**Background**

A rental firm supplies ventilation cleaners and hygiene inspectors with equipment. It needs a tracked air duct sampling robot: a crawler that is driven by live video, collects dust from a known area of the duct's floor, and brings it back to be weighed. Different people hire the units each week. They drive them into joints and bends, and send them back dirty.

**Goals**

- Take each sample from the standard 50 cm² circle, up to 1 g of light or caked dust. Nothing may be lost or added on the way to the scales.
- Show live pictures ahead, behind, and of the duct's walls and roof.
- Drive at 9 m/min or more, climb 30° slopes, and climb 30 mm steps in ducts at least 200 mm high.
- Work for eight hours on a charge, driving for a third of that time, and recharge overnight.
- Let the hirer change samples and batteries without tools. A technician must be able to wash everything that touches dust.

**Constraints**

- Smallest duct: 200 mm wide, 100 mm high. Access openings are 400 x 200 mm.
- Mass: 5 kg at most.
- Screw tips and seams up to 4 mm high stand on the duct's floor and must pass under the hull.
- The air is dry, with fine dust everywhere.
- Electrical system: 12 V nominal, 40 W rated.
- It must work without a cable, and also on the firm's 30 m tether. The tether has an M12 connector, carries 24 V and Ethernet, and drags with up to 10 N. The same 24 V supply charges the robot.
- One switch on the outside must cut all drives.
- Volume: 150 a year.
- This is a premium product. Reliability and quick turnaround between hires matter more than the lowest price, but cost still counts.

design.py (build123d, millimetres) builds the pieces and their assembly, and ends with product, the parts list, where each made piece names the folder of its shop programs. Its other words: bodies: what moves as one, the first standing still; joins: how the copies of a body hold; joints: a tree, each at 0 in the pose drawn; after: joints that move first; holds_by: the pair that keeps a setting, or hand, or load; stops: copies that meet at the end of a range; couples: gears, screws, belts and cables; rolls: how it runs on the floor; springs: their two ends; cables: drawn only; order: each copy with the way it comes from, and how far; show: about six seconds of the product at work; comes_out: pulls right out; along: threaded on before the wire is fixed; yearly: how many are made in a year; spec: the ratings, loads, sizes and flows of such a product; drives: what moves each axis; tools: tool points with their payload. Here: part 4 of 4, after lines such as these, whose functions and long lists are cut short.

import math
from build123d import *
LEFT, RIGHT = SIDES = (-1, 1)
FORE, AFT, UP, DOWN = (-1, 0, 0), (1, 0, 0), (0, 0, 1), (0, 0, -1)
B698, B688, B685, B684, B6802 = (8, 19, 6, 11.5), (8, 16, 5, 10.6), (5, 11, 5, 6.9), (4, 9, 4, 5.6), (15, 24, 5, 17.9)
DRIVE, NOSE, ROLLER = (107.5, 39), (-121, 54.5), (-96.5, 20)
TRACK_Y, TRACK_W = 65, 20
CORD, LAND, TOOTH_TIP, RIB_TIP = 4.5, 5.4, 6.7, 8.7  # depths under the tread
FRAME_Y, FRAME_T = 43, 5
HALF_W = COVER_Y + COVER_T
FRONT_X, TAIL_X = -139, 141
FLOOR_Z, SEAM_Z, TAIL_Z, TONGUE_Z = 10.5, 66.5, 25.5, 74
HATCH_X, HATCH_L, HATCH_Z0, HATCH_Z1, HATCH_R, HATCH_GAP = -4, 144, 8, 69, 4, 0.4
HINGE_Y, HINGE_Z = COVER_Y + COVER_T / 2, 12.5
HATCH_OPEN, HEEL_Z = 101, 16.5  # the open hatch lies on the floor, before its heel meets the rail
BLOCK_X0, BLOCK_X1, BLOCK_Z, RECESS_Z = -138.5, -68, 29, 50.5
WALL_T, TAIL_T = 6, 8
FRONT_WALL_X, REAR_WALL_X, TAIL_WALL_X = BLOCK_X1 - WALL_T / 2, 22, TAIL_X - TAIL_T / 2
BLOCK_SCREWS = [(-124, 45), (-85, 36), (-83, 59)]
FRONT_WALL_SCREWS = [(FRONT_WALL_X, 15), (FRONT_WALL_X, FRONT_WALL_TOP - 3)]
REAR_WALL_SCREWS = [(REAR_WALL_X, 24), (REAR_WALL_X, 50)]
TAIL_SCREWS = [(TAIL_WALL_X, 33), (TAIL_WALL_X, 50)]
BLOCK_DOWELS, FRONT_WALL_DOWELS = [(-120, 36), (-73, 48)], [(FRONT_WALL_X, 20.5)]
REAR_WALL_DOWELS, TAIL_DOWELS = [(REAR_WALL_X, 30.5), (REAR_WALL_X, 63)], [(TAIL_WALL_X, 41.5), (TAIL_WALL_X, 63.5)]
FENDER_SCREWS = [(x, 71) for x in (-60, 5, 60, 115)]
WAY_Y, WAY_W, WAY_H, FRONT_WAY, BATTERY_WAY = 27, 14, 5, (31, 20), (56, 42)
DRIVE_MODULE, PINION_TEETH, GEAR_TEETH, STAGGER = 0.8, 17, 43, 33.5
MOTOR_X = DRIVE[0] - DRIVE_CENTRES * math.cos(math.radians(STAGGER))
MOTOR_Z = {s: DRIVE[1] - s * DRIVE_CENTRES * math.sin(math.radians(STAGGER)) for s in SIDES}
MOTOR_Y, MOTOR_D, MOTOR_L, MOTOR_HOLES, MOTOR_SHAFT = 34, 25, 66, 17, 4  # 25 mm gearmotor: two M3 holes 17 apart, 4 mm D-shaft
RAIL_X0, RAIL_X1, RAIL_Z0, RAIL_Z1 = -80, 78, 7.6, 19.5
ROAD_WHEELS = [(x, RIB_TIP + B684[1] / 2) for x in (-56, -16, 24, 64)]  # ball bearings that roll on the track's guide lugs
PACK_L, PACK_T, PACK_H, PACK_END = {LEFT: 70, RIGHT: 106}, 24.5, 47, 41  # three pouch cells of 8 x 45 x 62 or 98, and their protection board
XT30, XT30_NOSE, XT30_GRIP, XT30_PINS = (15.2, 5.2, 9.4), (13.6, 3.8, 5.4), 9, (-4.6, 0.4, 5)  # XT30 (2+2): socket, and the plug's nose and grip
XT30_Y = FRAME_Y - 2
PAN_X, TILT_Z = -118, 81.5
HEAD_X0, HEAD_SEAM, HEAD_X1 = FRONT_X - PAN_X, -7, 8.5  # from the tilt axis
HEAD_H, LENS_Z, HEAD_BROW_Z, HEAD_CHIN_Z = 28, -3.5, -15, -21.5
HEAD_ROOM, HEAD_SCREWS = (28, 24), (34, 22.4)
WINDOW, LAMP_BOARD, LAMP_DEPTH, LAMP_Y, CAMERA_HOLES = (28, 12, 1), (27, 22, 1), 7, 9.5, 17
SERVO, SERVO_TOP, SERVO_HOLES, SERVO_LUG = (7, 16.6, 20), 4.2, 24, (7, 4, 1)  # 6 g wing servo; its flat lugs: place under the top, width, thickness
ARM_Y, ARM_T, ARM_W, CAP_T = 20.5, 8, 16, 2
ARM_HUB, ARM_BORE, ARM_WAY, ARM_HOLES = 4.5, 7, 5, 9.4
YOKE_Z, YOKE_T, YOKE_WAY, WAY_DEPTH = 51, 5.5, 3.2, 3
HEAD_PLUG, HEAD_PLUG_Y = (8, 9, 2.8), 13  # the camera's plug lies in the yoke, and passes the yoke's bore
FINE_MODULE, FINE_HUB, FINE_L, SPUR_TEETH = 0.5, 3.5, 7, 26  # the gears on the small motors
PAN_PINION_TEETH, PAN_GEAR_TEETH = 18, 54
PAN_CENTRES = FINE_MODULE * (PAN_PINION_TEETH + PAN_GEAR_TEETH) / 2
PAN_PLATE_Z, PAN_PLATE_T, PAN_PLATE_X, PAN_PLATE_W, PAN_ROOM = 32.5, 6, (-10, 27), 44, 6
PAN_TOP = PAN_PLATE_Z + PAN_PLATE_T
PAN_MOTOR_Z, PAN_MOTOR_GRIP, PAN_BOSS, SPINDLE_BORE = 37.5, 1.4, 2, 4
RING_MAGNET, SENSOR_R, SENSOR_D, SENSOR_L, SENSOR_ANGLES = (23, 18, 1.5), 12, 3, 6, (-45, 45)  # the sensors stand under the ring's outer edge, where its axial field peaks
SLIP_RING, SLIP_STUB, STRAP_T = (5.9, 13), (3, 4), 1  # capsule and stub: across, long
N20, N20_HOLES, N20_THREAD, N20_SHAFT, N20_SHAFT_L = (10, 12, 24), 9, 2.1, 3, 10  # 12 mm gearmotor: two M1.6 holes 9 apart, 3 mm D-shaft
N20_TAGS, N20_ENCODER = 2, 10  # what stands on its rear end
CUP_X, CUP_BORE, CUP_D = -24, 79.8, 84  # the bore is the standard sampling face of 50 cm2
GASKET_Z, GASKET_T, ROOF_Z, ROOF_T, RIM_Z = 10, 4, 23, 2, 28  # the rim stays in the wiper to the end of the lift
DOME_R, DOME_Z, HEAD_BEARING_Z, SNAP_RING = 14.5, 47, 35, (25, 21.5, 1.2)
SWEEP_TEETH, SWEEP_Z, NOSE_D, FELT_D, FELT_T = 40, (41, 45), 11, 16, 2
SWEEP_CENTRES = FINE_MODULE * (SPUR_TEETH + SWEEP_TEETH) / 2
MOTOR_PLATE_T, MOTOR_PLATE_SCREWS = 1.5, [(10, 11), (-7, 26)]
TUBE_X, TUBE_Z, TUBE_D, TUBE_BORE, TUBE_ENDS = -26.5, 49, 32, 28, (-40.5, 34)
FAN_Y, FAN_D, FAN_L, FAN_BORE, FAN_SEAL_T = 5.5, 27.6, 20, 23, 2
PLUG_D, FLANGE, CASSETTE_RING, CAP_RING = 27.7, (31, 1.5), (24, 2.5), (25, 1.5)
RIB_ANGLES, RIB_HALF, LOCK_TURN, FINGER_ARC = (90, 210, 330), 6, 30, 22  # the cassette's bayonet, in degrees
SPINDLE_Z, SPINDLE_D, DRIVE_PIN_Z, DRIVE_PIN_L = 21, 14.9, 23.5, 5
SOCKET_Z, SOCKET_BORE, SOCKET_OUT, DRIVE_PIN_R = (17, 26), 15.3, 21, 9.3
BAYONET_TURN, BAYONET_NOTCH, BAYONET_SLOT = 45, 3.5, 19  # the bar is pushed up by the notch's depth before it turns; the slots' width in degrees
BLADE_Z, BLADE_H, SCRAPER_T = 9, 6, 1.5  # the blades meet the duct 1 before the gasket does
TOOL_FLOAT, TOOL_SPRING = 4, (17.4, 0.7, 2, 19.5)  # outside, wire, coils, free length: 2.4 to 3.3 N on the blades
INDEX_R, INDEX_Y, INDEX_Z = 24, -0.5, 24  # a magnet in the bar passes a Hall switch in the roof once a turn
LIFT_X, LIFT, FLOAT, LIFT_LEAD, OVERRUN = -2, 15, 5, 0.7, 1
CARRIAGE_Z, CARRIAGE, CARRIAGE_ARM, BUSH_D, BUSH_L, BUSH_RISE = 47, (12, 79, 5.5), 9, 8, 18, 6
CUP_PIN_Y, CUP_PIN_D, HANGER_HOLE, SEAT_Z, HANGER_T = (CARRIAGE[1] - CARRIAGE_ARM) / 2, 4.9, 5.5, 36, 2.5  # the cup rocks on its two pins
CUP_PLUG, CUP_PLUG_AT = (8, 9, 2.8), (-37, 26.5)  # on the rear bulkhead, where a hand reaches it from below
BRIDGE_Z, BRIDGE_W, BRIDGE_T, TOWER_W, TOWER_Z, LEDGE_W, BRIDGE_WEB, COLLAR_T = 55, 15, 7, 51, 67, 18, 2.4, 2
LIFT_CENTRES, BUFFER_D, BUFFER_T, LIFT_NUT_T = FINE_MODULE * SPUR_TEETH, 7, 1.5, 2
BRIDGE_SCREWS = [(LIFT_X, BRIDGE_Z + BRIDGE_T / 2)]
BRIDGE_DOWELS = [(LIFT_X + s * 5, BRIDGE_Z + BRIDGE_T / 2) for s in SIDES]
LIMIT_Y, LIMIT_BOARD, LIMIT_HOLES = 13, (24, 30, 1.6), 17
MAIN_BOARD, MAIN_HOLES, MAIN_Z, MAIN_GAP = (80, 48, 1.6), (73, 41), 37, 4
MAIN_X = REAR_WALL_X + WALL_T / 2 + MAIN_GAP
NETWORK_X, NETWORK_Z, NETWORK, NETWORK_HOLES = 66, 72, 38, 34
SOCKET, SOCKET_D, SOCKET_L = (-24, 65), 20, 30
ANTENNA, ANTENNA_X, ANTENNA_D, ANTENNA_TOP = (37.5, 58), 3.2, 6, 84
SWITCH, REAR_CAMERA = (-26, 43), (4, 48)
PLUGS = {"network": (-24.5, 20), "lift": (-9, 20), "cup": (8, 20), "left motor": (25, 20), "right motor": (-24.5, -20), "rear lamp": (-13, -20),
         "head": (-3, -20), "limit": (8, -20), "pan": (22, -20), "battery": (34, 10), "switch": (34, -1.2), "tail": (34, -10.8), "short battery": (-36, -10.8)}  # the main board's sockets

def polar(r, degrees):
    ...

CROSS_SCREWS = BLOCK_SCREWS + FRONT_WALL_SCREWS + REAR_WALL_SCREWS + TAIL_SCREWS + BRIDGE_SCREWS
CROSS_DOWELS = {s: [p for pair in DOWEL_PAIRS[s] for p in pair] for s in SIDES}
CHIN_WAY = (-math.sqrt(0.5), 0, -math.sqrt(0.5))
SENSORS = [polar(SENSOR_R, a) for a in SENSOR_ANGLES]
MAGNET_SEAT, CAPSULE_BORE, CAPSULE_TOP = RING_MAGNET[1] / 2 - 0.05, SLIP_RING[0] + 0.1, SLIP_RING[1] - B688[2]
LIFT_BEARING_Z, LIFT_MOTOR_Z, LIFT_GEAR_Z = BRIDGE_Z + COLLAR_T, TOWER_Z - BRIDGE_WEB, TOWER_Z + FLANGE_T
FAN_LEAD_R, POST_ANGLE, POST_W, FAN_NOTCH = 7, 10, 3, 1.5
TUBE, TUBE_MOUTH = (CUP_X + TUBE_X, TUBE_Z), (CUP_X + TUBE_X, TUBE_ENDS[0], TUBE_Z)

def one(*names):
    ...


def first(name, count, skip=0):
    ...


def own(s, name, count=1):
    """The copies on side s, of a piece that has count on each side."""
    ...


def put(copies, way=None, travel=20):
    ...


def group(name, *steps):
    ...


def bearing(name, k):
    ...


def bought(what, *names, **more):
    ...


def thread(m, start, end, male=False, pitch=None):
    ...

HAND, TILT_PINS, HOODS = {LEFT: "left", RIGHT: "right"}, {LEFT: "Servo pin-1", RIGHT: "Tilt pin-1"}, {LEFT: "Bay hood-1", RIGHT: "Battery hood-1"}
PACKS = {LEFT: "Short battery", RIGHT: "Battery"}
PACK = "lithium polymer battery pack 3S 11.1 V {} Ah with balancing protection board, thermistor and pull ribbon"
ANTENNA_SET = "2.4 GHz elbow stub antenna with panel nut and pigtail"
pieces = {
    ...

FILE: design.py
    **bought("non-woven dust filter thimble 20 x 24", "Filter", material="felt", finish="white felt", grams=0.4),
    **bought("Wi-Fi video and Ethernet module 5 V 2 W, 38 x 38", "Network module", material="FR4", finish="blue plastic", grams=12),
    **bought(PACK.format(4.4), "Battery", material="PVC", finish="blue plastic", grams=250),
    **bought(PACK.format(2.8), "Short battery", material="PVC", finish="blue plastic", grams=160),
    **bought("M12 tether and charging socket 24 V 4 A with screw cap", "Tail socket", material="aluminium", finish="#2a2b2d paint", grams=24, threads=[thread(12, (0, 0, 0), (0, 0, -10), True)]),
    **bought("latching stop switch M12, 12 V 10 A", "Stop switch", material="aluminium", finish="black paint", grams=8, threads=[thread(12, (0, 0, 0), (0, 0, -10), True)]),
    **bought(ANTENNA_SET, "Antenna", material="TPE", finish="black plastic", grams=6, threads=[thread(6.3, (0, 0, -TAIL_T + 1), (0, 0, -TAIL_T - 5), True, 0.7)]),
    **bought("SMA panel nut 1/4-36", "Antenna nut", material="brass", grams=0.4, threads=[thread(6.3, (0, 0, 0), (0, 0, 2), pitch=0.7)]),
}


MEMBERS = {"Nose block": (BLOCK_SCREWS, BLOCK_DOWELS), "Front bulkhead": (FRONT_WALL_SCREWS, FRONT_WALL_DOWELS), "Rear bulkhead": (REAR_WALL_SCREWS, REAR_WALL_DOWELS),
           "Tail plate": (TAIL_SCREWS, TAIL_DOWELS), "Lift bridge": (BRIDGE_SCREWS, BRIDGE_DOWELS)}


def screws_of(s, member):
    return [c for c, p in zip(own(s, "Frame screw", len(CROSS_SCREWS)), CROSS_SCREWS) if p in MEMBERS[member][0]]


def dowels_of(s, member):
    copies = first("Frame dowel", len(CROSS_DOWELS[s]), len(CROSS_DOWELS[LEFT]) * (s == RIGHT))
    return [c for c, p in zip(copies, CROSS_DOWELS[s]) if p in MEMBERS[member][1]]


def road_wheels(s):
    """Joint, place, pin, and inner and outer ring of each road wheel on side s."""
    count = len(ROAD_WHEELS)
    return list(zip([f"{HAND[s]} road wheel {k + 1}" for k in range(count)], ROAD_WHEELS, *[own(s, name, count) for name in ("Road pin", "Road bearing inner", "Road bearing outer")]))


def side_bodies(s):
    wheel_rings = own(s, "Wheel bearing outer", 4)
    return {f"{HAND[s]} sprocket": [*own(s, "Sprocket"), *own(s, "Sprocket screw", 3), *own(s, "Drive shaft"), *own(s, "Drive gear"), *own(s, "Gear set screw"), *own(s, "Drive bearing inner", 2),
                                    *own(s, "Bearing sleeve")],
            f"{HAND[s]} rotor": own(s, "Track motor shaft") + own(s, "Drive pinion"),
            **{name: [outer] for name, spot, pin, inner, outer in road_wheels(s)},
            f"{HAND[s]} idler": own(s, "Idler") + wheel_rings[:2],
            f"{HAND[s]} roller": own(s, "Roller") + wheel_rings[2:],
            f"{HAND[s]} hatch": own(s, "Hatch") + own(s, "Hatch magnet", 2)}


def hinge(name, point, axis, on="hull", moves=None, **more):
    return {"name": name, "type": "hinge", "on": on, "moves": moves or name, "at": list(point), "axis": list(axis), **more}


def side_joints(s):
    wheel = lambda name, p, y=TRACK_Y: hinge(f"{HAND[s]} {name}", (p[0], s * y, p[1]), (0, -1, 0))
    return [wheel("sprocket", DRIVE), wheel("idler", NOSE), wheel("roller", ROLLER), wheel("rotor", (MOTOR_X, MOTOR_Z[s]), MOTOR_Y),
            *[hinge(name, (x, s * TRACK_Y, z), (0, -1, 0)) for name, (x, z), *copies in road_wheels(s)],
            hinge(f"{HAND[s]} hatch", (HATCH_X, s * HINGE_Y, HINGE_Z), (-s, 0, 0), range=[0, HATCH_OPEN], holds_by=[own(s, "Hatch magnet", 2)[0], own(s, "Hood magnet", 2)[0]])]


def side_couples(s):
    follow = lambda name, between, **more: {"follows": f"{HAND[s]} {name}", "drive": f"{HAND[s]} sprocket", "between": [own(s, n)[0] for n in between], **more}
    return [follow("rotor", ("Drive pinion", "Drive gear"), ratio=-GEAR_TEETH / PINION_TEETH),
            follow("idler", ("Idler", "Sprocket"), belt=own(s, "Track")[0]), follow("roller", ("Roller", "Sprocket"), belt=own(s, "Track")[0]),
            *[{"follows": name, "drive": f"{HAND[s]} sprocket", "between": [outer, *own(s, "Sprocket")], "belt": own(s, "Track")[0]} for name, spot, pin, inner, outer in road_wheels(s)]]


def side_joins(s):
    each = lambda copies, holder, how: [[c, holder, how] for c in copies]
    wheel_rings = own(s, "Wheel bearing outer", 4)
    return [*each(own(s, "Drive bearing outer", 2), own(s, "Bearing housing")[0], "glue"), *each(own(s, "Drive bearing inner", 2), own(s, "Drive shaft")[0], "press"),
            *each(wheel_rings[:2], own(s, "Idler")[0], "press"), *each(wheel_rings[2:], own(s, "Roller")[0], "press"),
            *each(own(s, "Hatch magnet", 2), own(s, "Hatch")[0], "glue"), *each(own(s, "Hood magnet", 2), HOODS[s], "glue"),
            *each(own(s, "Hinge pin", 2), f"{HAND[s].title()} cover-1", "glue"), *each(own(s, "Bracket dowel", 2), own(s, "Motor bracket")[0], "press"),
            *[join for name, spot, pin, inner, outer in road_wheels(s) for join in ([pin, f"{HAND[s].title()} rail-1", "press"], [inner, pin, "press"])],
            *each([*own(s, "Battery socket"), *own(s, "Chin seal"), *own(s, "Kick seal")], f"{HAND[s].title()} frame-1", "glue"),
            [f"{PACKS[s]}-1", HOODS[s], "snap"], [f"{PACKS[s]} pad-1", f"{PACKS[s]}-1", "glue"], [own(s, "Deck seal")[0], "Deck-1", "glue"],
            [own(s, "Drive pinion")[0], own(s, "Track motor shaft")[0], "glue"],
            *[[c, f"{name}-1", "press"] for name in MEMBERS for c in dowels_of(s, name)],
            [own(s, "Lift bearing outer")[0], "Lift bridge-1", "press"], [own(s, "Guide rod")[0], "Lift bridge-1", "press"],
            [own(s, "Cup pin")[0], "Carriage-1", "press"], [own(s, "Cup clip")[0], own(s, "Cup pin")[0], "snap"], [own(s, "Drive pin")[0], "Head spindle-1", "press"],
            [own(s, "Tilt bearing outer")[0], "Head rear-1", "press"], [own(s, "Tilt bearing inner")[0], TILT_PINS[s], "press"], [own(s, "Guide bush")[0], "Carriage-1", "glue"],
            [own(s, "Track")[0], own(s, "Track cord")[0], "overmould"], [own(s, "Cable grommet")[0], "Rear bulkhead-1", "glue"]]


def frame_steps(s):
    """A side frame with its motor unit, axles, tensioner and spacers."""
    out, inward, hand = (0, s, 0), (0, -s, 0), HAND[s]
    return [group(f"{hand} motor", put(own(s, "Motor bracket")), put(own(s, "Track motor") + own(s, "Track motor shaft"), inward), put(own(s, "Track motor screw", 2), out),
                  put(own(s, "Drive pinion"), out), put(own(s, "Bracket dowel", 2), out)),
            group(f"{hand} side", put([f"{hand.title()} frame-1"]), put(own(s, "Cover spacer", 3), out), put(own(s, "Spacer screw", 3), inward),
                  put(own(s, "Axle", 2), out), put(own(s, "Idler clamp screw") + own(s, "Roller screw"), inward),
                  put(own(s, "Jack block"), out), put(own(s, "Jack block screw", 2), out),
                  put([f"@{hand} motor"], inward), put(own(s, "Bracket screw", 2), out))]


def track_steps(s):
    """Final drive, wheels, rail, track and bay hood."""
    out, inward, hand, k = (0, s, 0), (0, -s, 0), HAND[s], s == RIGHT
    wheel = lambda name, n: group(f"{hand} {name} wheel", put(own(s, name.title())), put(bearing("Wheel", n), inward), put(bearing("Wheel", n + 1), out))
    return [put(own(s, "Jack nut"), out), put(own(s, "Jack screw"), AFT, 35),
            group(f"{hand} final drive", put(own(s, "Drive shaft")), put(bearing("Drive", 2 + 2 * k), inward, 35), put(own(s, "Bearing sleeve"), inward, 30),
                  put(own(s, "Bearing housing"), inward, 35), put(bearing("Drive", 1 + 2 * k), inward), put(own(s, "Drive gear"), inward), put(own(s, "Gear set screw"), AFT)),
            put([f"@{hand} final drive"], out, 45), put(own(s, "Housing screw", 4), out), wheel("idler", 1 + 4 * k), wheel("roller", 3 + 4 * k),
            group(f"{hand} track", put(own(s, "Track cord")), {"put": own(s, "Track"), "in_place": "poured"}),  # the rubber is pressed round the cord in its mould
            # The slack track is laid round its three wheels on the bench, and goes on with them under the fender; it comes off the same way
            group(f"{hand} running gear", put(own(s, "Sprocket")), put([f"@{hand} idler wheel"], out), put([f"@{hand} roller wheel"], out), {"put": [f"@{hand} track"], "in_place": "wound"}),
            put([f"@{hand} running gear"], out, 40), put(own(s, "Sprocket screw", 3), out), put(own(s, "Axle washer", 2), out), put(own(s, "Axle end screw", 2), out),
            group(f"{hand} bogie", put([f"{hand.title()} rail-1"]), *[put([inner, outer], DOWN) for name, spot, pin, inner, outer in road_wheels(s)], put(own(s, "Road pin", len(ROAD_WHEELS)), inward, 30)),
            {"put": [f"@{hand} bogie"], "path": [[0, 0, RIB_TIP + 0.2 - RAIL_Z0], [0, 35 * s, 0]]}, put(own(s, "Rail screw", 3), out, 40),
            group(f"{hand} hood", put([HOODS[s]]), put(own(s, "Hood magnet", 2), out)), put([f"@{hand} hood"], out, 35), put(own(s, "Hood screw", 2), out, 35)]


def cover_steps(s):
    """Pack, and cover with its hatch."""
    out, inward, hand = (0, s, 0), (0, -s, 0), HAND[s]
    pins = own(s, "Hinge pin", 2)
    return [group(f"{hand} pack", put(one(PACKS[s])), put(one(f"{PACKS[s]} pad"), inward)), put([f"@{hand} pack"], out, 35),
            group(f"{hand} door", put(own(s, "Hatch")), put(own(s, "Hatch magnet", 2), inward), put(pins[:1], FORE), put(pins[1:], AFT)),
            group(f"{hand} cover", put([f"{hand.title()} cover-1"]), put([f"@{hand} door"], inward)),
            put([f"@{hand} cover"], out), put(own(s, "Cover screw", 3) + own(s, "Small cover screw"), out)]


TO_LEFT, TO_RIGHT, FAR = (0, -1, 0), (0, 1, 0), 5000


def with_dowels(member):
    return [put([f"{member}-1"]), *[put(dowels_of(s, member), (0, s, 0)) for s in SIDES if dowels_of(s, member)]]


def onto_frame(unit, member):
    """A cross member goes onto the left frame by its dowels, and is screwed fast at once."""
    return [put([f"@{unit}"], TO_RIGHT, 95), put(screws_of(LEFT, member), TO_LEFT)]


order = [
    *frame_steps(LEFT), put(["@left side"]),
    group("pan drive", put(one("Pan plate")), put(bearing("Pan", 1), UP), put(first("Pan sensor", 2), DOWN), put(one("Pan motor", "Pan motor shaft"), DOWN), put(first("Pan motor screw", 2), UP),
          put(one("Pan pinion"), UP), put(one("Pan set screw"), (*polar(1, 180 / PAN_PINION_TEETH), 0))),
    group("pan gear", put(one("Pan spindle")), put(one("Ring magnet"), DOWN), put(one("Slip ring", "Slip ring stub"), DOWN, 25)),
    group("nose", *with_dowels("Nose block"), put(bearing("Pan", 2), DOWN, 25), put(["@pan gear"], DOWN, 35), put(["@pan drive"], DOWN, 25), put(one("Slip ring strap"), DOWN),
          put(first("Pan plate screw", 4), DOWN)),
    *onto_frame("nose", "Nose block"), group("front wall", *with_dowels("Front bulkhead")), *onto_frame("front wall", "Front bulkhead"),
    group("controller", *with_dowels("Rear bulkhead"), put(first("Board spacer", 4), AFT), put(one("Main board"), AFT), put(first("Main board screw", 4), AFT), put(first("Cable grommet", 2), UP),
          put(one("Cup plug"), FORE)),
    *onto_frame("controller", "Rear bulkhead"),
    group("tail", *with_dowels("Tail plate"), put(["Window-2"], AFT), put(["Lamp board-2"], FORE), put(["Camera-2"], FORE), put(first("Camera screw", 2, 2), FORE),
          put(one("Tail socket", "Stop switch", "Antenna"), AFT, 25), put(one("Antenna nut"), FORE)),
    *onto_frame("tail", "Tail plate"),
    group("nut", put(one("Carriage")), put(one("Sensor magnet"), AFT), put(first("Guide bush", 2), DOWN, 25), put(first("Cup pin", 2), UP, 25), put(first("Cup spring", 2), DOWN),
          put(first("Cup hanger", 2), DOWN), *[put(own(s, "Cup clip"), (0, s, 0)) for s in SIDES]),
    group("sampler", *with_dowels("Lift bridge"), put(first("Guide rod", 2), UP, 45), put(bearing("Lift", 1), DOWN), put(bearing("Lift", 2), UP), put(one("Lift screw"), DOWN, 50),
          put(["Spur gear-2"], UP), put(["Spur set screw-2"], AFT), put(one("Lift motor", "Lift motor shaft"), DOWN), put(first("Lift motor screw", 2), UP),
          put(["Spur gear-3"], UP), put(["Spur set screw-3"], (*polar(1, 180 / SPUR_TEETH), 0)), put(one("Limit board"), AFT), put(first("Limit board screw", 2), AFT),
          put(["Lift buffer-1"], DOWN, 35), put(["@nut"], DOWN, 40), put(["Lift buffer-2"], DOWN), put(one("Lift nut"), DOWN)),
    *onto_frame("sampler", "Lift bridge"),
    *frame_steps(RIGHT), put(["@right side"], TO_RIGHT, 90), put(own(RIGHT, "Frame screw", len(CROSS_SCREWS)), TO_RIGHT), put(first("Cable clip", 2), UP),
    *[put(own(s, "Battery socket") + own(s, "Battery plug"), (0, s, 0)) for s in SIDES],  # the plug is on the pack's leads, and comes and goes with the pack
    put(one("Left fender", "Right fender"), UP, 25), *[put(own(s, "Fender screw", len(FENDER_SCREWS)), (0, s, 0)) for s in SIDES],
    group("top", put(one("Deck")), put(one("Network module"), DOWN), put(first("Network screw", 4), DOWN), put(one("Nameplate"), UP), *[put(own(s, "Deck seal"), (0, s, 0)) for s in SIDES]),
    put(["@top"], UP, 25), put(first("Deck screw", 2), DOWN, 60), put(first("Deck tail screw", 2), AFT),
    *track_steps(LEFT), *track_steps(RIGHT),
    group("eye", put(one("Head front")), put(one("Window"), FORE), put(one("Lamp board"), AFT), put(one("Camera"), AFT), put(first("Camera screw", 2), AFT)),
    group("plugged yoke", put(one("Yoke")), put(one("Camera plug"), UP)),
    # Each tilt bearing is pressed onto its pin by the inner ring, and then into the shell by its flange; the servo's spline slides into the left pin afterwards
    *[group(f"{HAND[s]} pivot", put([TILT_PINS[s]]), put(bearing("Tilt", k), (0, -s, 0))) for s, k in zip(SIDES, (1, 2))],
    group("camera", put(one("Head rear")), put(["@left pivot"], TO_LEFT), {"put": one("Tilt servo", "Tilt servo spline"), "path": [[0, 6, 0], [-20, 0, 0]]}, put(first("Servo screw", 2), FORE),
          put(["@right pivot"], TO_RIGHT), *[put(own(s, "Fork arm"), (0, s, 0)) for s in SIDES], put(one("Tilt cable bush"), TO_RIGHT),
          put(["@eye"], FORE), put(first("Shell screw", 4), AFT), put(["Arm set screw-1"], AFT), put(["Arm set screw-2"], FORE), put(["@plugged yoke"], DOWN), put(first("Arm screw", 4), DOWN),
          *[put(copies, (0, s, 0)) for s in SIDES for copies in (own(s, "Arm cap"), own(s, "Arm cap screw", 2))]),
    put(["@camera"], UP, 45), put(one("Yoke set screw"), FORE, 30),
    group("sweep drive", put(one("Motor plate")), put(one("Head motor", "Head motor shaft"), UP), put(first("Head motor screw", 2), DOWN), put(["Spur gear-1"], DOWN), put(["Spur set screw-1"], AFT)),
    group("suction pipe", put(one("Head spindle")), put(bearing("Head", 1), DOWN, 25), put(one("Tool spring"), DOWN), *[put(own(s, "Drive pin"), (0, s, 0)) for s in SIDES]),
    group("return", put(one("Fan cap")), {"put": one("Cap O-ring"), "in_place": "opened"}),
    group("cup", put(one("Sampler body")), put(one("Inlet seal"), TO_LEFT, 35), put(one("Spindle seal"), DOWN, 40), put(["@suction pipe"], DOWN, 40), put(one("Snap ring"), DOWN, 25),
          put(["@sweep drive"], UP, 30), put(first("Motor plate screw", 2), UP, 35), put(one("Fan seal"), TO_RIGHT, 35), put(one("Fan"), TO_RIGHT, 35), put(["@return"], TO_RIGHT),
          put(one("Fan cap screw"), TO_RIGHT), put(one("Index sensor"), UP), put(one("Cup gasket"), DOWN)),
    put(["@cup"], DOWN, 80), put(first("Cup screw", 2), DOWN, 40),
    *[{"put": own(s, name), "path": [[0, -12 * s, 0], [0, 0, -35]]} for s in SIDES for name in ("Chin seal", "Kick seal")],
    group("belly", put(one("Belly pan")), put(one("Cup wiper"), UP)), put(["@belly"], DOWN, 35), put(first("Belly screw", 2), CHIN_WAY), put(first("Belly screw", 6, 2), DOWN),
    group("tools", put(one("Tool bar")), put(one("Index magnet"), UP), put(one("Scraper", "Rim scraper"), DOWN)),
    {"put": ["@tools"], "turn": {"at": [CUP_X - FAR, 0, DRIVE_PIN_Z], "axis": list(TO_LEFT), "angle": math.degrees((BAYONET_NOTCH + 0.1) / FAR)},
     "path": [[0, 0, 0.2], [0, 0, -30]], "lead": 0.2 * 360 / BAYONET_TURN, "at": [CUP_X, 0, SPINDLE_Z]},
    group("sample", put(one("Filter neck")), put(one("Filter"), TO_LEFT)),
    group("filter", put(one("Cassette")), {"put": ["O-ring-1"], "in_place": "opened"}, put(["@sample"], TO_RIGHT, 30)),
    {**put(["@filter"], TO_LEFT, 75), "turn": {"at": list(TUBE_MOUTH), "axis": list(TO_LEFT), "angle": LOCK_TURN}},
    *cover_steps(LEFT), *cover_steps(RIGHT),
]


def cable(d, finish, *points):
    return {"d": d, "finish": finish, "through": [[body, list(point), list(way)] for body, point, way in points]}


def plug_at(name, shift=0, way=FORE):
    """The mouth of a socket on the main board."""
    y, z = PLUGS[name]
    return "hull", (MAIN_X + MAIN_BOARD[2] + 6.5, y + shift, MAIN_Z + z), way


def hull(x, y, z, way):
    return "hull", (x, y, z), way


def through_bulkhead(y, z=SEAM_Z - 2.5):
    return [hull(REAR_WALL_X - 4, y, z, AFT), hull(MAIN_X + 8, y, z, AFT)]


def along_well(lane):
    """From under the nose block, through the front bulkhead, and along the upper right corner of the sampler well."""
    y, z = FRAME_Y - 2 - lane, SEAM_Z - 2.5
    return [hull(BLOCK_X1 - WALL_T - 4, FRONT_WAY[0] + 1 - lane, 25, AFT), hull(BLOCK_X1 - 1.5, FRONT_WAY[0] + 1 - lane, 25.5, (1, 0.5, 0.1)), hull(-61.5, y, 31, (0.1, 0.3, 1)), hull(-61, y, z - 7, UP),
            hull(-54, y, z, AFT), hull(0, y, z, AFT), *through_bulkhead(WAY_Y + 4 - lane)]


def on_head(x, y, z, way):
    return "head", (PAN_X + x, y, TILT_Z + z), way


def on_fork(y, z, way):
    return "fork", (PAN_X, y, z), way


def on_cup(x, y, z, way):
    return "cup", (CUP_X + x, y, z), way


GREY, RED, DARK = "grey rubber", "red rubber", "black rubber"
POLES = list(zip((RED, DARK, GREY), (1.8, 1.8, 1), XT30_PINS))
WAY_Z, TURN = YOKE_Z + YOKE_T - 1.6, 4.7
ARM_WAY_Y, MOTOR_END = ARM_Y + ARM_HUB + 2.2, MOTOR_L - MOTOR_Y - 6
HEAD_LEAD, PLUG_END = 1.8, XT30_Y + XT30[2] + XT30_GRIP
CUP_PLUG_X, CUP_SLEEVE = REAR_WALL_X - (WALL_T + CUP_PLUG[2]) / 2, (10, -24, 29.5)

# Supply: two 3S packs in parallel, 4.4 and 2.8 Ah, each with its own protection and XT30 plug, are charged and changed as a pair. They give 11.1 V (12.6 V full),
#   3.6 A at the rated 40 W and 6 A at the peak. The long pack has 1 mm2 leads to the main board, a third lead for its thermistor, and the 7.5 A fuse in its holder.
#   The short pack, whose protection heeds its own thermistor, gives a third of the current over 0.34 mm2 leads to a socket and a fuse of its own (PTC 1.25 A),
#   which keeps a full pack from emptying itself into a flat one. Behind both fuses lies the stop switch at the tail, which cuts everything below.
# Charging: the tail socket takes 24 V, 1.3 A, and the tether's Ethernet to the network module. Behind a 2 A fuse, a 26 V surge clamp and a damping electrolytic
#   an LT3652 charges at 2 A to 12.6 V, and only between 0 and 40 C. On the tether it feeds the robot, and the packs take the peaks.
# 12 V rail: one DRV8871 bridge for each track motor (limited to 2 A; left motor and right motor cables, which also carry the encoders), and for the pan, lift and
#   head motors (0.3 A; pan, lift and cup cables); MOSFETs for the fan (0.7 A, cup cable, PTC 1.1 A) and the lamp boards (0.07 A each; head and rear lamp cables, PTC 0.2 A).
# 5 V rail, 2 A, from a step-down converter: the tilt servo alone (0.4 A, head cable, PTC 0.75 A with 47 uF behind it), and the network module, which feeds
# both cameras through their USB leads (0.7 A in all, network cable, PTC 1.1 A).
# 3.3 V rail, 0.2 A, from a linear regulator: microcontroller, track and lift encoders, limit board (limit cable), the pan's two sensors (pan cable) and the index sensor (cup cable).
# The pan is endless. Its sensors read the sine and cosine of the ring magnet, so that its angle is known at switching on. In a duct of 100 the controller ends the tilt at 35 degrees.
# The head cable has eight cores: four of AWG 30 for servo and lamps, and the camera's USB lead, a twisted pair in a shield with its own 5 V and ground.
#   That lead runs through the plug in the yoke and the slip ring straight to the network module, not over the main board. A loop in the head allows the tilt.
# The sweep counts its turns by the index sensor. If a pulse is 2 s late, the controller stops the motor and rejects the sample.
# The lift's encoder counts from the limit board's switches; rubber buffers take an overrun. The controller raises the cup before the packs run flat.
# There are no brakes: the bridges short the windings, and the lift screw locks itself.
# Each cable but the batteries' and the head motor's is a bundle of cores, drawn as one
cables = [
    *[cable(d, colour, hull(PACK_END, s * (69 + 0.6 * k), 26.5, AFT), hull(59, s * (70 + 0.6 * k), 26.5, AFT), hull(65, s * (70 + 0.6 * k), 33.5, UP),
            hull(61, s * (68 + 0.5 * k), BATTERY_WAY[1] + k, (-1, -0.6 * s, 0.3)), hull(BATTERY_WAY[0], s * PLUG_END, BATTERY_WAY[1] + k, (0, -s, 0)))
      for s, poles in ((RIGHT, POLES), (LEFT, POLES[:2])) for colour, d, k in poles],
    *[cable(1.5, colour, hull(BATTERY_WAY[0], -XT30_Y, BATTERY_WAY[1] + k, TO_RIGHT), hull(54, -30, 32 + 0.8 * k, (-0.7, 0, -1)),
            hull(MAIN_X + 12, PLUGS["short battery"][0], MAIN_Z + PLUGS["short battery"][1] + 0.5 * k, FORE)) for colour, _, k in POLES[:2]],

    *[cable(d, colour, hull(BATTERY_WAY[0], XT30_Y, BATTERY_WAY[1] + k, TO_LEFT), hull(MAIN_X + 12, PLUGS["battery"][0], MAIN_Z + PLUGS["battery"][1] + 0.8 * k, FORE)) for colour, d, k in POLES],
    cable(3, RED, hull(TAIL_X - 20, *SWITCH, FORE), hull(108, -22, 41, (-1, 0.5, -0.1)), hull(104, 0, 39, TO_RIGHT), hull(104, 5, 39, TO_RIGHT), hull(112, 14, 52, UP), hull(100, 22, 69, FORE), hull(90, 24, 69, FORE), hull(70, 28, 60, (-1, 0.2, -1)), plug_at("switch")),
    cable(2.4, DARK, hull(TAIL_X - 13, *SOCKET, FORE), hull(104, -26, 68, FORE), hull(80, -26, 68, FORE), hull(62, -24, 60, (-1, 0.3, -1)), hull(55, 10, 30, (0, 1, -0.3)), plug_at("tail")),
    cable(2.4, GREY, hull(TAIL_X - 13, SOCKET[0] + 3, SOCKET[1] + 2, FORE), hull(104, -15, 69, FORE), hull(NETWORK_X + 13, -10, NETWORK_Z - 3, FORE)),
    cable(2.6, GREY, hull(MOTOR_X - MOTOR_D / 2, MOTOR_END, MOTOR_Z[LEFT], FORE), plug_at("left motor")),
    cable(2.6, GREY, hull(MOTOR_X - MOTOR_D / 2, -MOTOR_END, MOTOR_Z[RIGHT], FORE), plug_at("right motor")),
    cable(2, DARK, hull(NETWORK_X - 10, -10, NETWORK_Z - 4.6, DOWN), plug_at("network")),
    cable(1.2, GREY, hull(NETWORK_X + 13, 8, NETWORK_Z - 3, AFT), hull(104, 20, 69, AFT), hull(TAIL_X - TAIL_T - 5, *ANTENNA, AFT)),
    cable(1.5, DARK, hull(NETWORK_X + 13, -4, NETWORK_Z - 3, AFT), hull(100, -4, 69, AFT), hull(TAIL_X - TAIL_T - 7.5, *REAR_CAMERA, AFT)),
    cable(2, GREY, hull(TAIL_X - TAIL_T - 4, REAR_CAMERA[0] + LAMP_Y, REAR_CAMERA[1], FORE), hull(118, 6, 43, (-0.8, -1, -0.4)), hull(102, -10, 39, FORE), hull(72, -10, 39, FORE), plug_at("rear lamp")),
    cable(HEAD_LEAD, DARK, on_head(-8.5, 4, LENS_Z, AFT), on_head(-4.5, 7, -8, (0.3, 0.8, -1)), on_head(0, 11, -12.5, (1, 0, -0.2)), on_head(4.5, 7, -10, (0.3, -1, 1)), on_head(2.5, 4.5, -4, (-0.5, 0, 1)),
          on_head(0, 11, 0, TO_RIGHT), on_fork(ARM_WAY_Y - TURN, TILT_Z, TO_RIGHT), on_fork(ARM_WAY_Y, TILT_Z - TURN, DOWN), on_fork(ARM_WAY_Y, WAY_Z + TURN, DOWN),
          on_fork(ARM_WAY_Y - TURN, WAY_Z, TO_LEFT), on_fork(HEAD_PLUG_Y + HEAD_PLUG[1] / 2, WAY_Z, TO_LEFT)),
    cable(HEAD_LEAD, DARK, on_fork(HEAD_PLUG_Y - HEAD_PLUG[1] / 2, WAY_Z, TO_LEFT), on_fork(TURN - 1, WAY_Z, TO_LEFT), on_fork(-0.9, WAY_Z - TURN, DOWN), on_fork(0, PAN_TOP + CAPSULE_TOP, DOWN)),
    cable(HEAD_LEAD, DARK, hull(PAN_X, 0, PAN_TOP - B688[2] - SLIP_STUB[1], DOWN), hull(PAN_X + 5, 5, 24.5, (1, 1, -0.2)), hull(-98, 22, 24, (1, 0.8, 0)), *along_well(0), hull(54, 14, 40, (0, -0.4, -1)), plug_at("head")),
    cable(1.5, DARK, through_bulkhead(WAY_Y + 4)[1], hull(45, 20, 68, (0.3, -1, 0.2)), hull(NETWORK_X - 13, 8, NETWORK_Z - 3, AFT)),
    cable(1, GREY, on_head(0, SERVO[1] - HEAD_ROOM[0] / 2, -14, TO_RIGHT), on_head(0, 10, -12.5, (0, 1, 0.3))),
    cable(1, RED, on_head(HEAD_X0 + LAMP_DEPTH + 4, LAMP_Y, LENS_Z, AFT), on_head(-4.5, 7.5, -7.5, (1, -0.3, -1))),
    cable(2, GREY, hull(PAN_X + PAN_CENTRES + 1, 4.3, PAN_MOTOR_Z - N20[2] - 1.2, (1, 0, 0.1)), hull(-87, 14, 19, (0, 1, 0.3)), *along_well(2), hull(50, 24, 40, DOWN), plug_at("pan")),
    # The sensors' leads join the pan cable in a sleeve at the motor's rear end
    *[cable(1, GREY, hull(PAN_X + x, y, PAN_PLATE_Z, DOWN), hull(PAN_X + 11, 0.8 * y, 22, (0.1, 0, -1)), hull(PAN_X + 13, y, 14, (1, 0, -1)),
            hull(PAN_X + PAN_CENTRES - 1, 0.6 * y, PAN_MOTOR_Z - N20[2] - 1.2, (1, -0.1 * y, 0))) for x, y in SENSORS],
    cable(2.4, GREY, hull(LIFT_X + LIFT_CENTRES, -N20[1] / 2, LIFT_MOTOR_Z - N20[2] - N20_ENCODER / 2, TO_LEFT), hull(9, -16, 46, UP), hull(9, -21, 58, (0.3, -0.3, 1)), *through_bulkhead(4 - WAY_Y), plug_at("lift")),
    cable(1.5, GREY, hull(LIFT_X + BRIDGE_W / 2 + 5, LIMIT_Y + LIMIT_HOLES / 2 + 3, 49, UP), hull(11, 24, 58, (0.2, 0, 1)), *through_bulkhead(WAY_Y - 3), hull(50, 12, 40, DOWN), plug_at("limit")),
    # The leads of head motor, fan and index sensor join in a sleeve on the cup's roof; from there the cup cable passes under the carriage, and hangs in a loop from its plug
    *[cable(1, colour, on_cup(4.3 * k, SWEEP_CENTRES - 1, DOME_Z + MOTOR_PLATE_T + N20[2] + 1, TO_LEFT), on_cup(3 + k, 0, 69, (0, -1, -0.6)), on_cup(4 + k, -17, 50, (0, -0.3, -1)),
            on_cup(5 + 0.5 * k, -21, 35, (0.2, -0.2, -1)), on_cup(*CUP_SLEEVE, AFT)) for colour, k in ((RED, -1), (DARK, 1))],
    cable(1.6, DARK, on_cup(TUBE_X + FAN_LEAD_R, FAN_Y + FAN_L, TUBE_Z, TO_RIGHT), on_cup(TUBE_X + FAN_LEAD_R, TUBE_ENDS[1] + FLANGE[1], TUBE_Z, TO_RIGHT), on_cup(-16, 40, 44, (0.5, 0, -1)),
          on_cup(-10, 35, 33, (0.3, -0.8, -1)), on_cup(-8, 22, 27, (-0.3, -1, 0)), on_cup(-17, 0, 26.5, TO_LEFT), on_cup(-5, -17.5, 26.5, (1, -0.3, 0)), on_cup(*CUP_SLEEVE, (1, -0.6, 0.2))),
    cable(1, GREY, on_cup(0, -INDEX_R, INDEX_Z + SENSOR_L, UP), on_cup(3.5, -INDEX_R, 33.5, AFT), on_cup(*CUP_SLEEVE, (1, 0, -0.4))),
    cable(2, DARK, on_cup(*CUP_SLEEVE, (1, -0.3, 0)), on_cup(23, -31, 30, (1, -0.7, 0)), hull(5.6, -38.5, 22, DOWN), hull(11.6, -38, 16, AFT), hull(CUP_PLUG_X, CUP_PLUG_AT[0], CUP_PLUG_AT[1] - CUP_PLUG[1] / 2, UP)),
    cable(2, DARK, hull(CUP_PLUG_X, CUP_PLUG_AT[0], CUP_PLUG_AT[1] + CUP_PLUG[1] / 2, UP), hull(11, -35, 55, (-0.1, 0.2, 1)), *through_bulkhead(-WAY_Y - 2), plug_at("cup")),
]

product = {
    "name": "Tracked air duct sampling robot",
    "yearly": 150,
    "pieces": pieces,
    "bodies": {
        "hull": one("Left frame", "Right frame"), **side_bodies(LEFT), **side_bodies(RIGHT),
        "fork": [*one("Pan spindle", "Ring magnet", "Slip ring", "Camera plug", "Yoke", "Yoke set screw", "Tilt servo spline", "Servo pin", "Tilt pin", "Tilt cable bush"), *first("Arm screw", 4),
                 *first("Arm cap screw", 4), *[c for name in ("Pan bearing inner", "Fork arm", "Arm set screw", "Arm cap", "Tilt bearing inner") for c in first(name, 2)]],
        "pan rotor": one("Pan motor shaft", "Pan pinion", "Pan set screw"),
        "head": [*one("Head front", "Head rear", "Tilt servo", "Lamp board", "Camera", "Window"), *first("Shell screw", 4), *first("Servo screw", 2), *first("Camera screw", 2), *first("Tilt bearing outer", 2)],
        "lift screw": [*one("Lift screw", "Lift nut"), *first("Lift buffer", 2), *first("Lift bearing inner", 2), "Spur gear-2", "Spur set screw-2"],
        "lift rotor": ["Lift motor shaft-1", "Spur gear-3", "Spur set screw-3"],
        "carriage": [*one("Carriage", "Sensor magnet"), *[c for name in ("Guide bush", "Cup pin", "Cup clip") for c in first(name, 2)]],
        "cup": [*one("Sampler body", "Cup gasket", "Inlet seal", "Spindle seal", "Fan seal", "Fan", "Fan cap", "Fan cap screw", "Motor plate", "Head motor", "Head bearing outer", "Snap ring"),
                *one("Cap O-ring", "Index sensor"), *[c for name in ("Cup spring", "Cup hanger", "Cup screw", "Motor plate screw", "Head motor screw") for c in first(name, 2)]],
        "cassette": one("Cassette", "Filter", "Filter neck"),
        "cassette seal": one("O-ring"),  # it comes out with the cassette, but stands still in the bore while that turns
        "sweep rotor": one("Head motor shaft", "Spur gear", "Spur set screw"),
        "spindle": [*one("Head spindle", "Head bearing inner", "Tool spring"), *first("Drive pin", 2)],
        "tool": one("Tool bar", "Scraper", "Rim scraper", "Index magnet"),
    },
    # Glue is retaining compound on the drive pinions and the drive bearings' outer rings; epoxy on magnets, pins, bushes, sensors and sockets; silicone on windows and slip ring; adhesive film on the rest
    "joins": [*side_joins(LEFT), *side_joins(RIGHT),
              ["Pan bearing outer-1", "Pan plate-1", "press"], ["Pan bearing outer-2", "Nose block-1", "press"], *[[c, "Pan spindle-1", "press"] for c in first("Pan bearing inner", 2)],
              ["Head bearing inner-1", "Head spindle-1", "press"], ["Snap ring-1", "Sampler body-1", "snap"],
              ["Tilt cable bush-1", "Tilt pin-1", "glue"], *[[c, "Right frame-1", "glue"] for c in first("Cable clip", 2)], ["Cup plug-1", "Rear bulkhead-1", "glue"], ["Cup wiper-1", "Belly pan-1", "glue"],
              ["Nameplate-1", "Deck-1", "glue"], ["Window-1", "Head front-1", "glue"], ["Window-2", "Tail plate-1", "glue"], *[[c, "Pan plate-1", "glue"] for c in first("Pan sensor", 2)],
              *[[c, "Pan spindle-1", "glue"] for c in one("Ring magnet", "Slip ring")], ["Camera plug-1", "Yoke-1", "glue"], ["Sensor magnet-1", "Carriage-1", "glue"],
              ["Lift buffer-1", "Lift screw-1", "glue"], ["Lift buffer-2", "Lift nut-1", "glue"], *[[c, "Sampler body-1", "glue"] for c in one("Cup gasket", "Inlet seal", "Spindle seal", "Fan seal", "Index sensor")],
              ["Filter-1", "Filter neck-1", "press"], ["Filter-1", "Cassette-1", "press"],
              ["Index magnet-1", "Tool bar-1", "glue"], ["Scraper-1", "Tool bar-1", "clamp"], ["Rim scraper-1", "Tool bar-1", "clamp"]],
    "joints": [*side_joints(LEFT), *side_joints(RIGHT),
               hinge("pan", (PAN_X, 0, PAN_TOP), UP, moves="fork"),
               hinge("pan rotor", (PAN_X + PAN_CENTRES, 0, PAN_MOTOR_Z), UP),
               hinge("tilt", (PAN_X, 0, TILT_Z), TO_RIGHT, "fork", "head", range=[-60, 120]),
               {"name": "lift", "type": "slide", "on": "hull", "moves": "carriage", "at": [LIFT_X, 0, CARRIAGE_Z], "axis": list(DOWN), "range": [0, LIFT]},
               hinge("lift screw", (LIFT_X, 0, LIFT_BEARING_Z), UP),
               hinge("lift rotor", (LIFT_X + LIFT_CENTRES, 0, LIFT_MOTOR_Z), UP),
               # The duct's floor pushes the cup back against its springs; this travel ends with the lift's, and not on a stop
               {"name": "float", "type": "slide", "on": "carriage", "moves": "cup", "at": [CUP_X, 0, SEAT_Z], "axis": list(UP), "range": [0, FLOAT], "after": {"lift": LIFT - FLOAT}, "holds_by": "load"},
               hinge("sweep", (CUP_X, 0, HEAD_BEARING_Z), UP, "cup", "spindle"),
               hinge("sweep rotor", (CUP_X, SWEEP_CENTRES, DOME_Z), UP, "cup"),
               {"name": "tool float", "type": "slide", "on": "spindle", "moves": "tool", "at": [CUP_X, 0, DRIVE_PIN_Z], "axis": list(UP), "range": [0, TOOL_FLOAT], "holds_by": "load"},
               {"name": "cassette", "type": "slide", "on": "cup", "moves": "cassette seal", "at": list(TUBE_MOUTH), "axis": list(TO_LEFT), "range": [0, 75], "comes_out": True,
                "after": {"left hatch": HATCH_OPEN, "cassette lock": LOCK_TURN}, "holds_by": ["O-ring-1", "Sampler body-1"]},
               hinge("cassette lock", TUBE_MOUTH, TO_LEFT, "cassette seal", "cassette", range=[0, LOCK_TURN], holds_by=["O-ring-1", "Cassette-1"])],
    "stops": [*[{"joint": f"{HAND[s]} hatch", "at": 0, "between": [own(s, "Hatch")[0], HOODS[s]]} for s in SIDES],
              {"joint": "float", "at": 0, "between": ["Cup clip-1", "Cup hanger-1"]},
              *[{"joint": name, "at": end, "between": ["Cassette-1", "Sampler body-1"]} for name, end in (("cassette", 0), ("cassette lock", 0), ("cassette lock", LOCK_TURN))],
              {"joint": "tool float", "at": 0, "between": ["Tool bar-1", "Drive pin-1"]}, {"joint": "tool float", "at": TOOL_FLOAT, "between": ["Tool bar-1", "Head spindle-1"]}],
    "couples": [*side_couples(LEFT), *side_couples(RIGHT),
                {"follows": "pan rotor", "drive": "pan", "ratio": -PAN_GEAR_TEETH / PAN_PINION_TEETH, "between": ["Pan pinion-1", "Pan spindle-1"]},
                {"follows": "lift screw", "drive": "lift", "ratio": 360 / LIFT_LEAD, "between": ["Lift screw-1", "Carriage-1"]},
                {"follows": "lift rotor", "drive": "lift screw", "ratio": -1, "between": ["Spur gear-3", "Spur gear-2"]},
                {"follows": "sweep rotor", "drive": "sweep", "ratio": -SWEEP_TEETH / SPUR_TEETH, "between": ["Spur gear-1", "Head spindle-1"]}],
    "springs": [*[{"copy": own(s, "Cup spring")[0], "from": ["cup", [CUP_X, s * CUP_PIN_Y, SEAT_Z]], "to": ["carriage", [CUP_X, s * CUP_PIN_Y, CARRIAGE_Z]]} for s in SIDES],
                {"copy": "Tool spring-1", "from": ["tool", [CUP_X, 0, SOCKET_Z[1]]], "to": ["spindle", [CUP_X, 0, HEAD_BEARING_Z]]}],
    "drives": [*[{"joint": f"{HAND[s]} sprocket", "by": own(s, "Track motor") + own(s, "Track motor shaft"), "rated": 0.95, "peak": 2, "speed": 295, "brake": False} for s in SIDES],
               {"joint": "pan", "by": one("Pan motor", "Pan motor shaft"), "rated": 0.15, "peak": 0.4, "speed": 60, "brake": False},
               {"joint": "tilt", "by": one("Tilt servo", "Tilt servo spline"), "rated": 0.06, "peak": 0.12, "speed": 60, "brake": False},
               {"joint": "lift", "by": one("Lift motor", "Lift motor shaft"), "rated": 30, "peak": 60, "speed": 3.5, "brake": False},
               {"joint": "sweep", "by": one("Head motor", "Head motor shaft"), "rated": 0.14, "peak": 0.18, "speed": 290, "brake": False}],
    # The payload is the dust of one sample
    "tools": [{"on": "Sampler body-1", "at": [CUP_X, 0, GASKET_Z], "payload_kg": 0.001}],
    "rolls": {"along": list(FORE), "wheels": [[f"{HAND[s]} sprocket", own(s, "Sprocket")[0]] for s in SIDES]},
    "cables": cables,
    "order": order,
    "show": [{"move": {"roll": 120}, "seconds": 1}, {"light": True, "move": {"pan": 100, "tilt": 60}, "seconds": 0.9}, {"move": {"pan": -90, "tilt": -35}, "seconds": 1},
             {"move": {"pan": 0, "tilt": 0, "lift": BLADE_Z}, "seconds": 0.7}, {"move": {"lift": GASKET_Z, "tool float": GASKET_Z - BLADE_Z}, "seconds": 0.1},
             {"move": {"lift": LIFT - 1, "float": FLOAT - 1}, "seconds": 0.3}, {"move": {"sweep": 360}, "seconds": 1.2, "steady": True},
             {"move": {"lift": 0, "float": 0, "tool float": 0}, "seconds": 0.5},
             {"move": {"left hatch": HATCH_OPEN}, "seconds": 0.6}, {"move": {"cassette lock": LOCK_TURN}, "seconds": 0.2}, {"move": {"cassette": 60}, "seconds": 0.5}],
    "spec": {"size": [320, 2 * HALF_W, 92], "grams": 4000, "volts": 12, "watts": 40, "run_hours": 8},
}
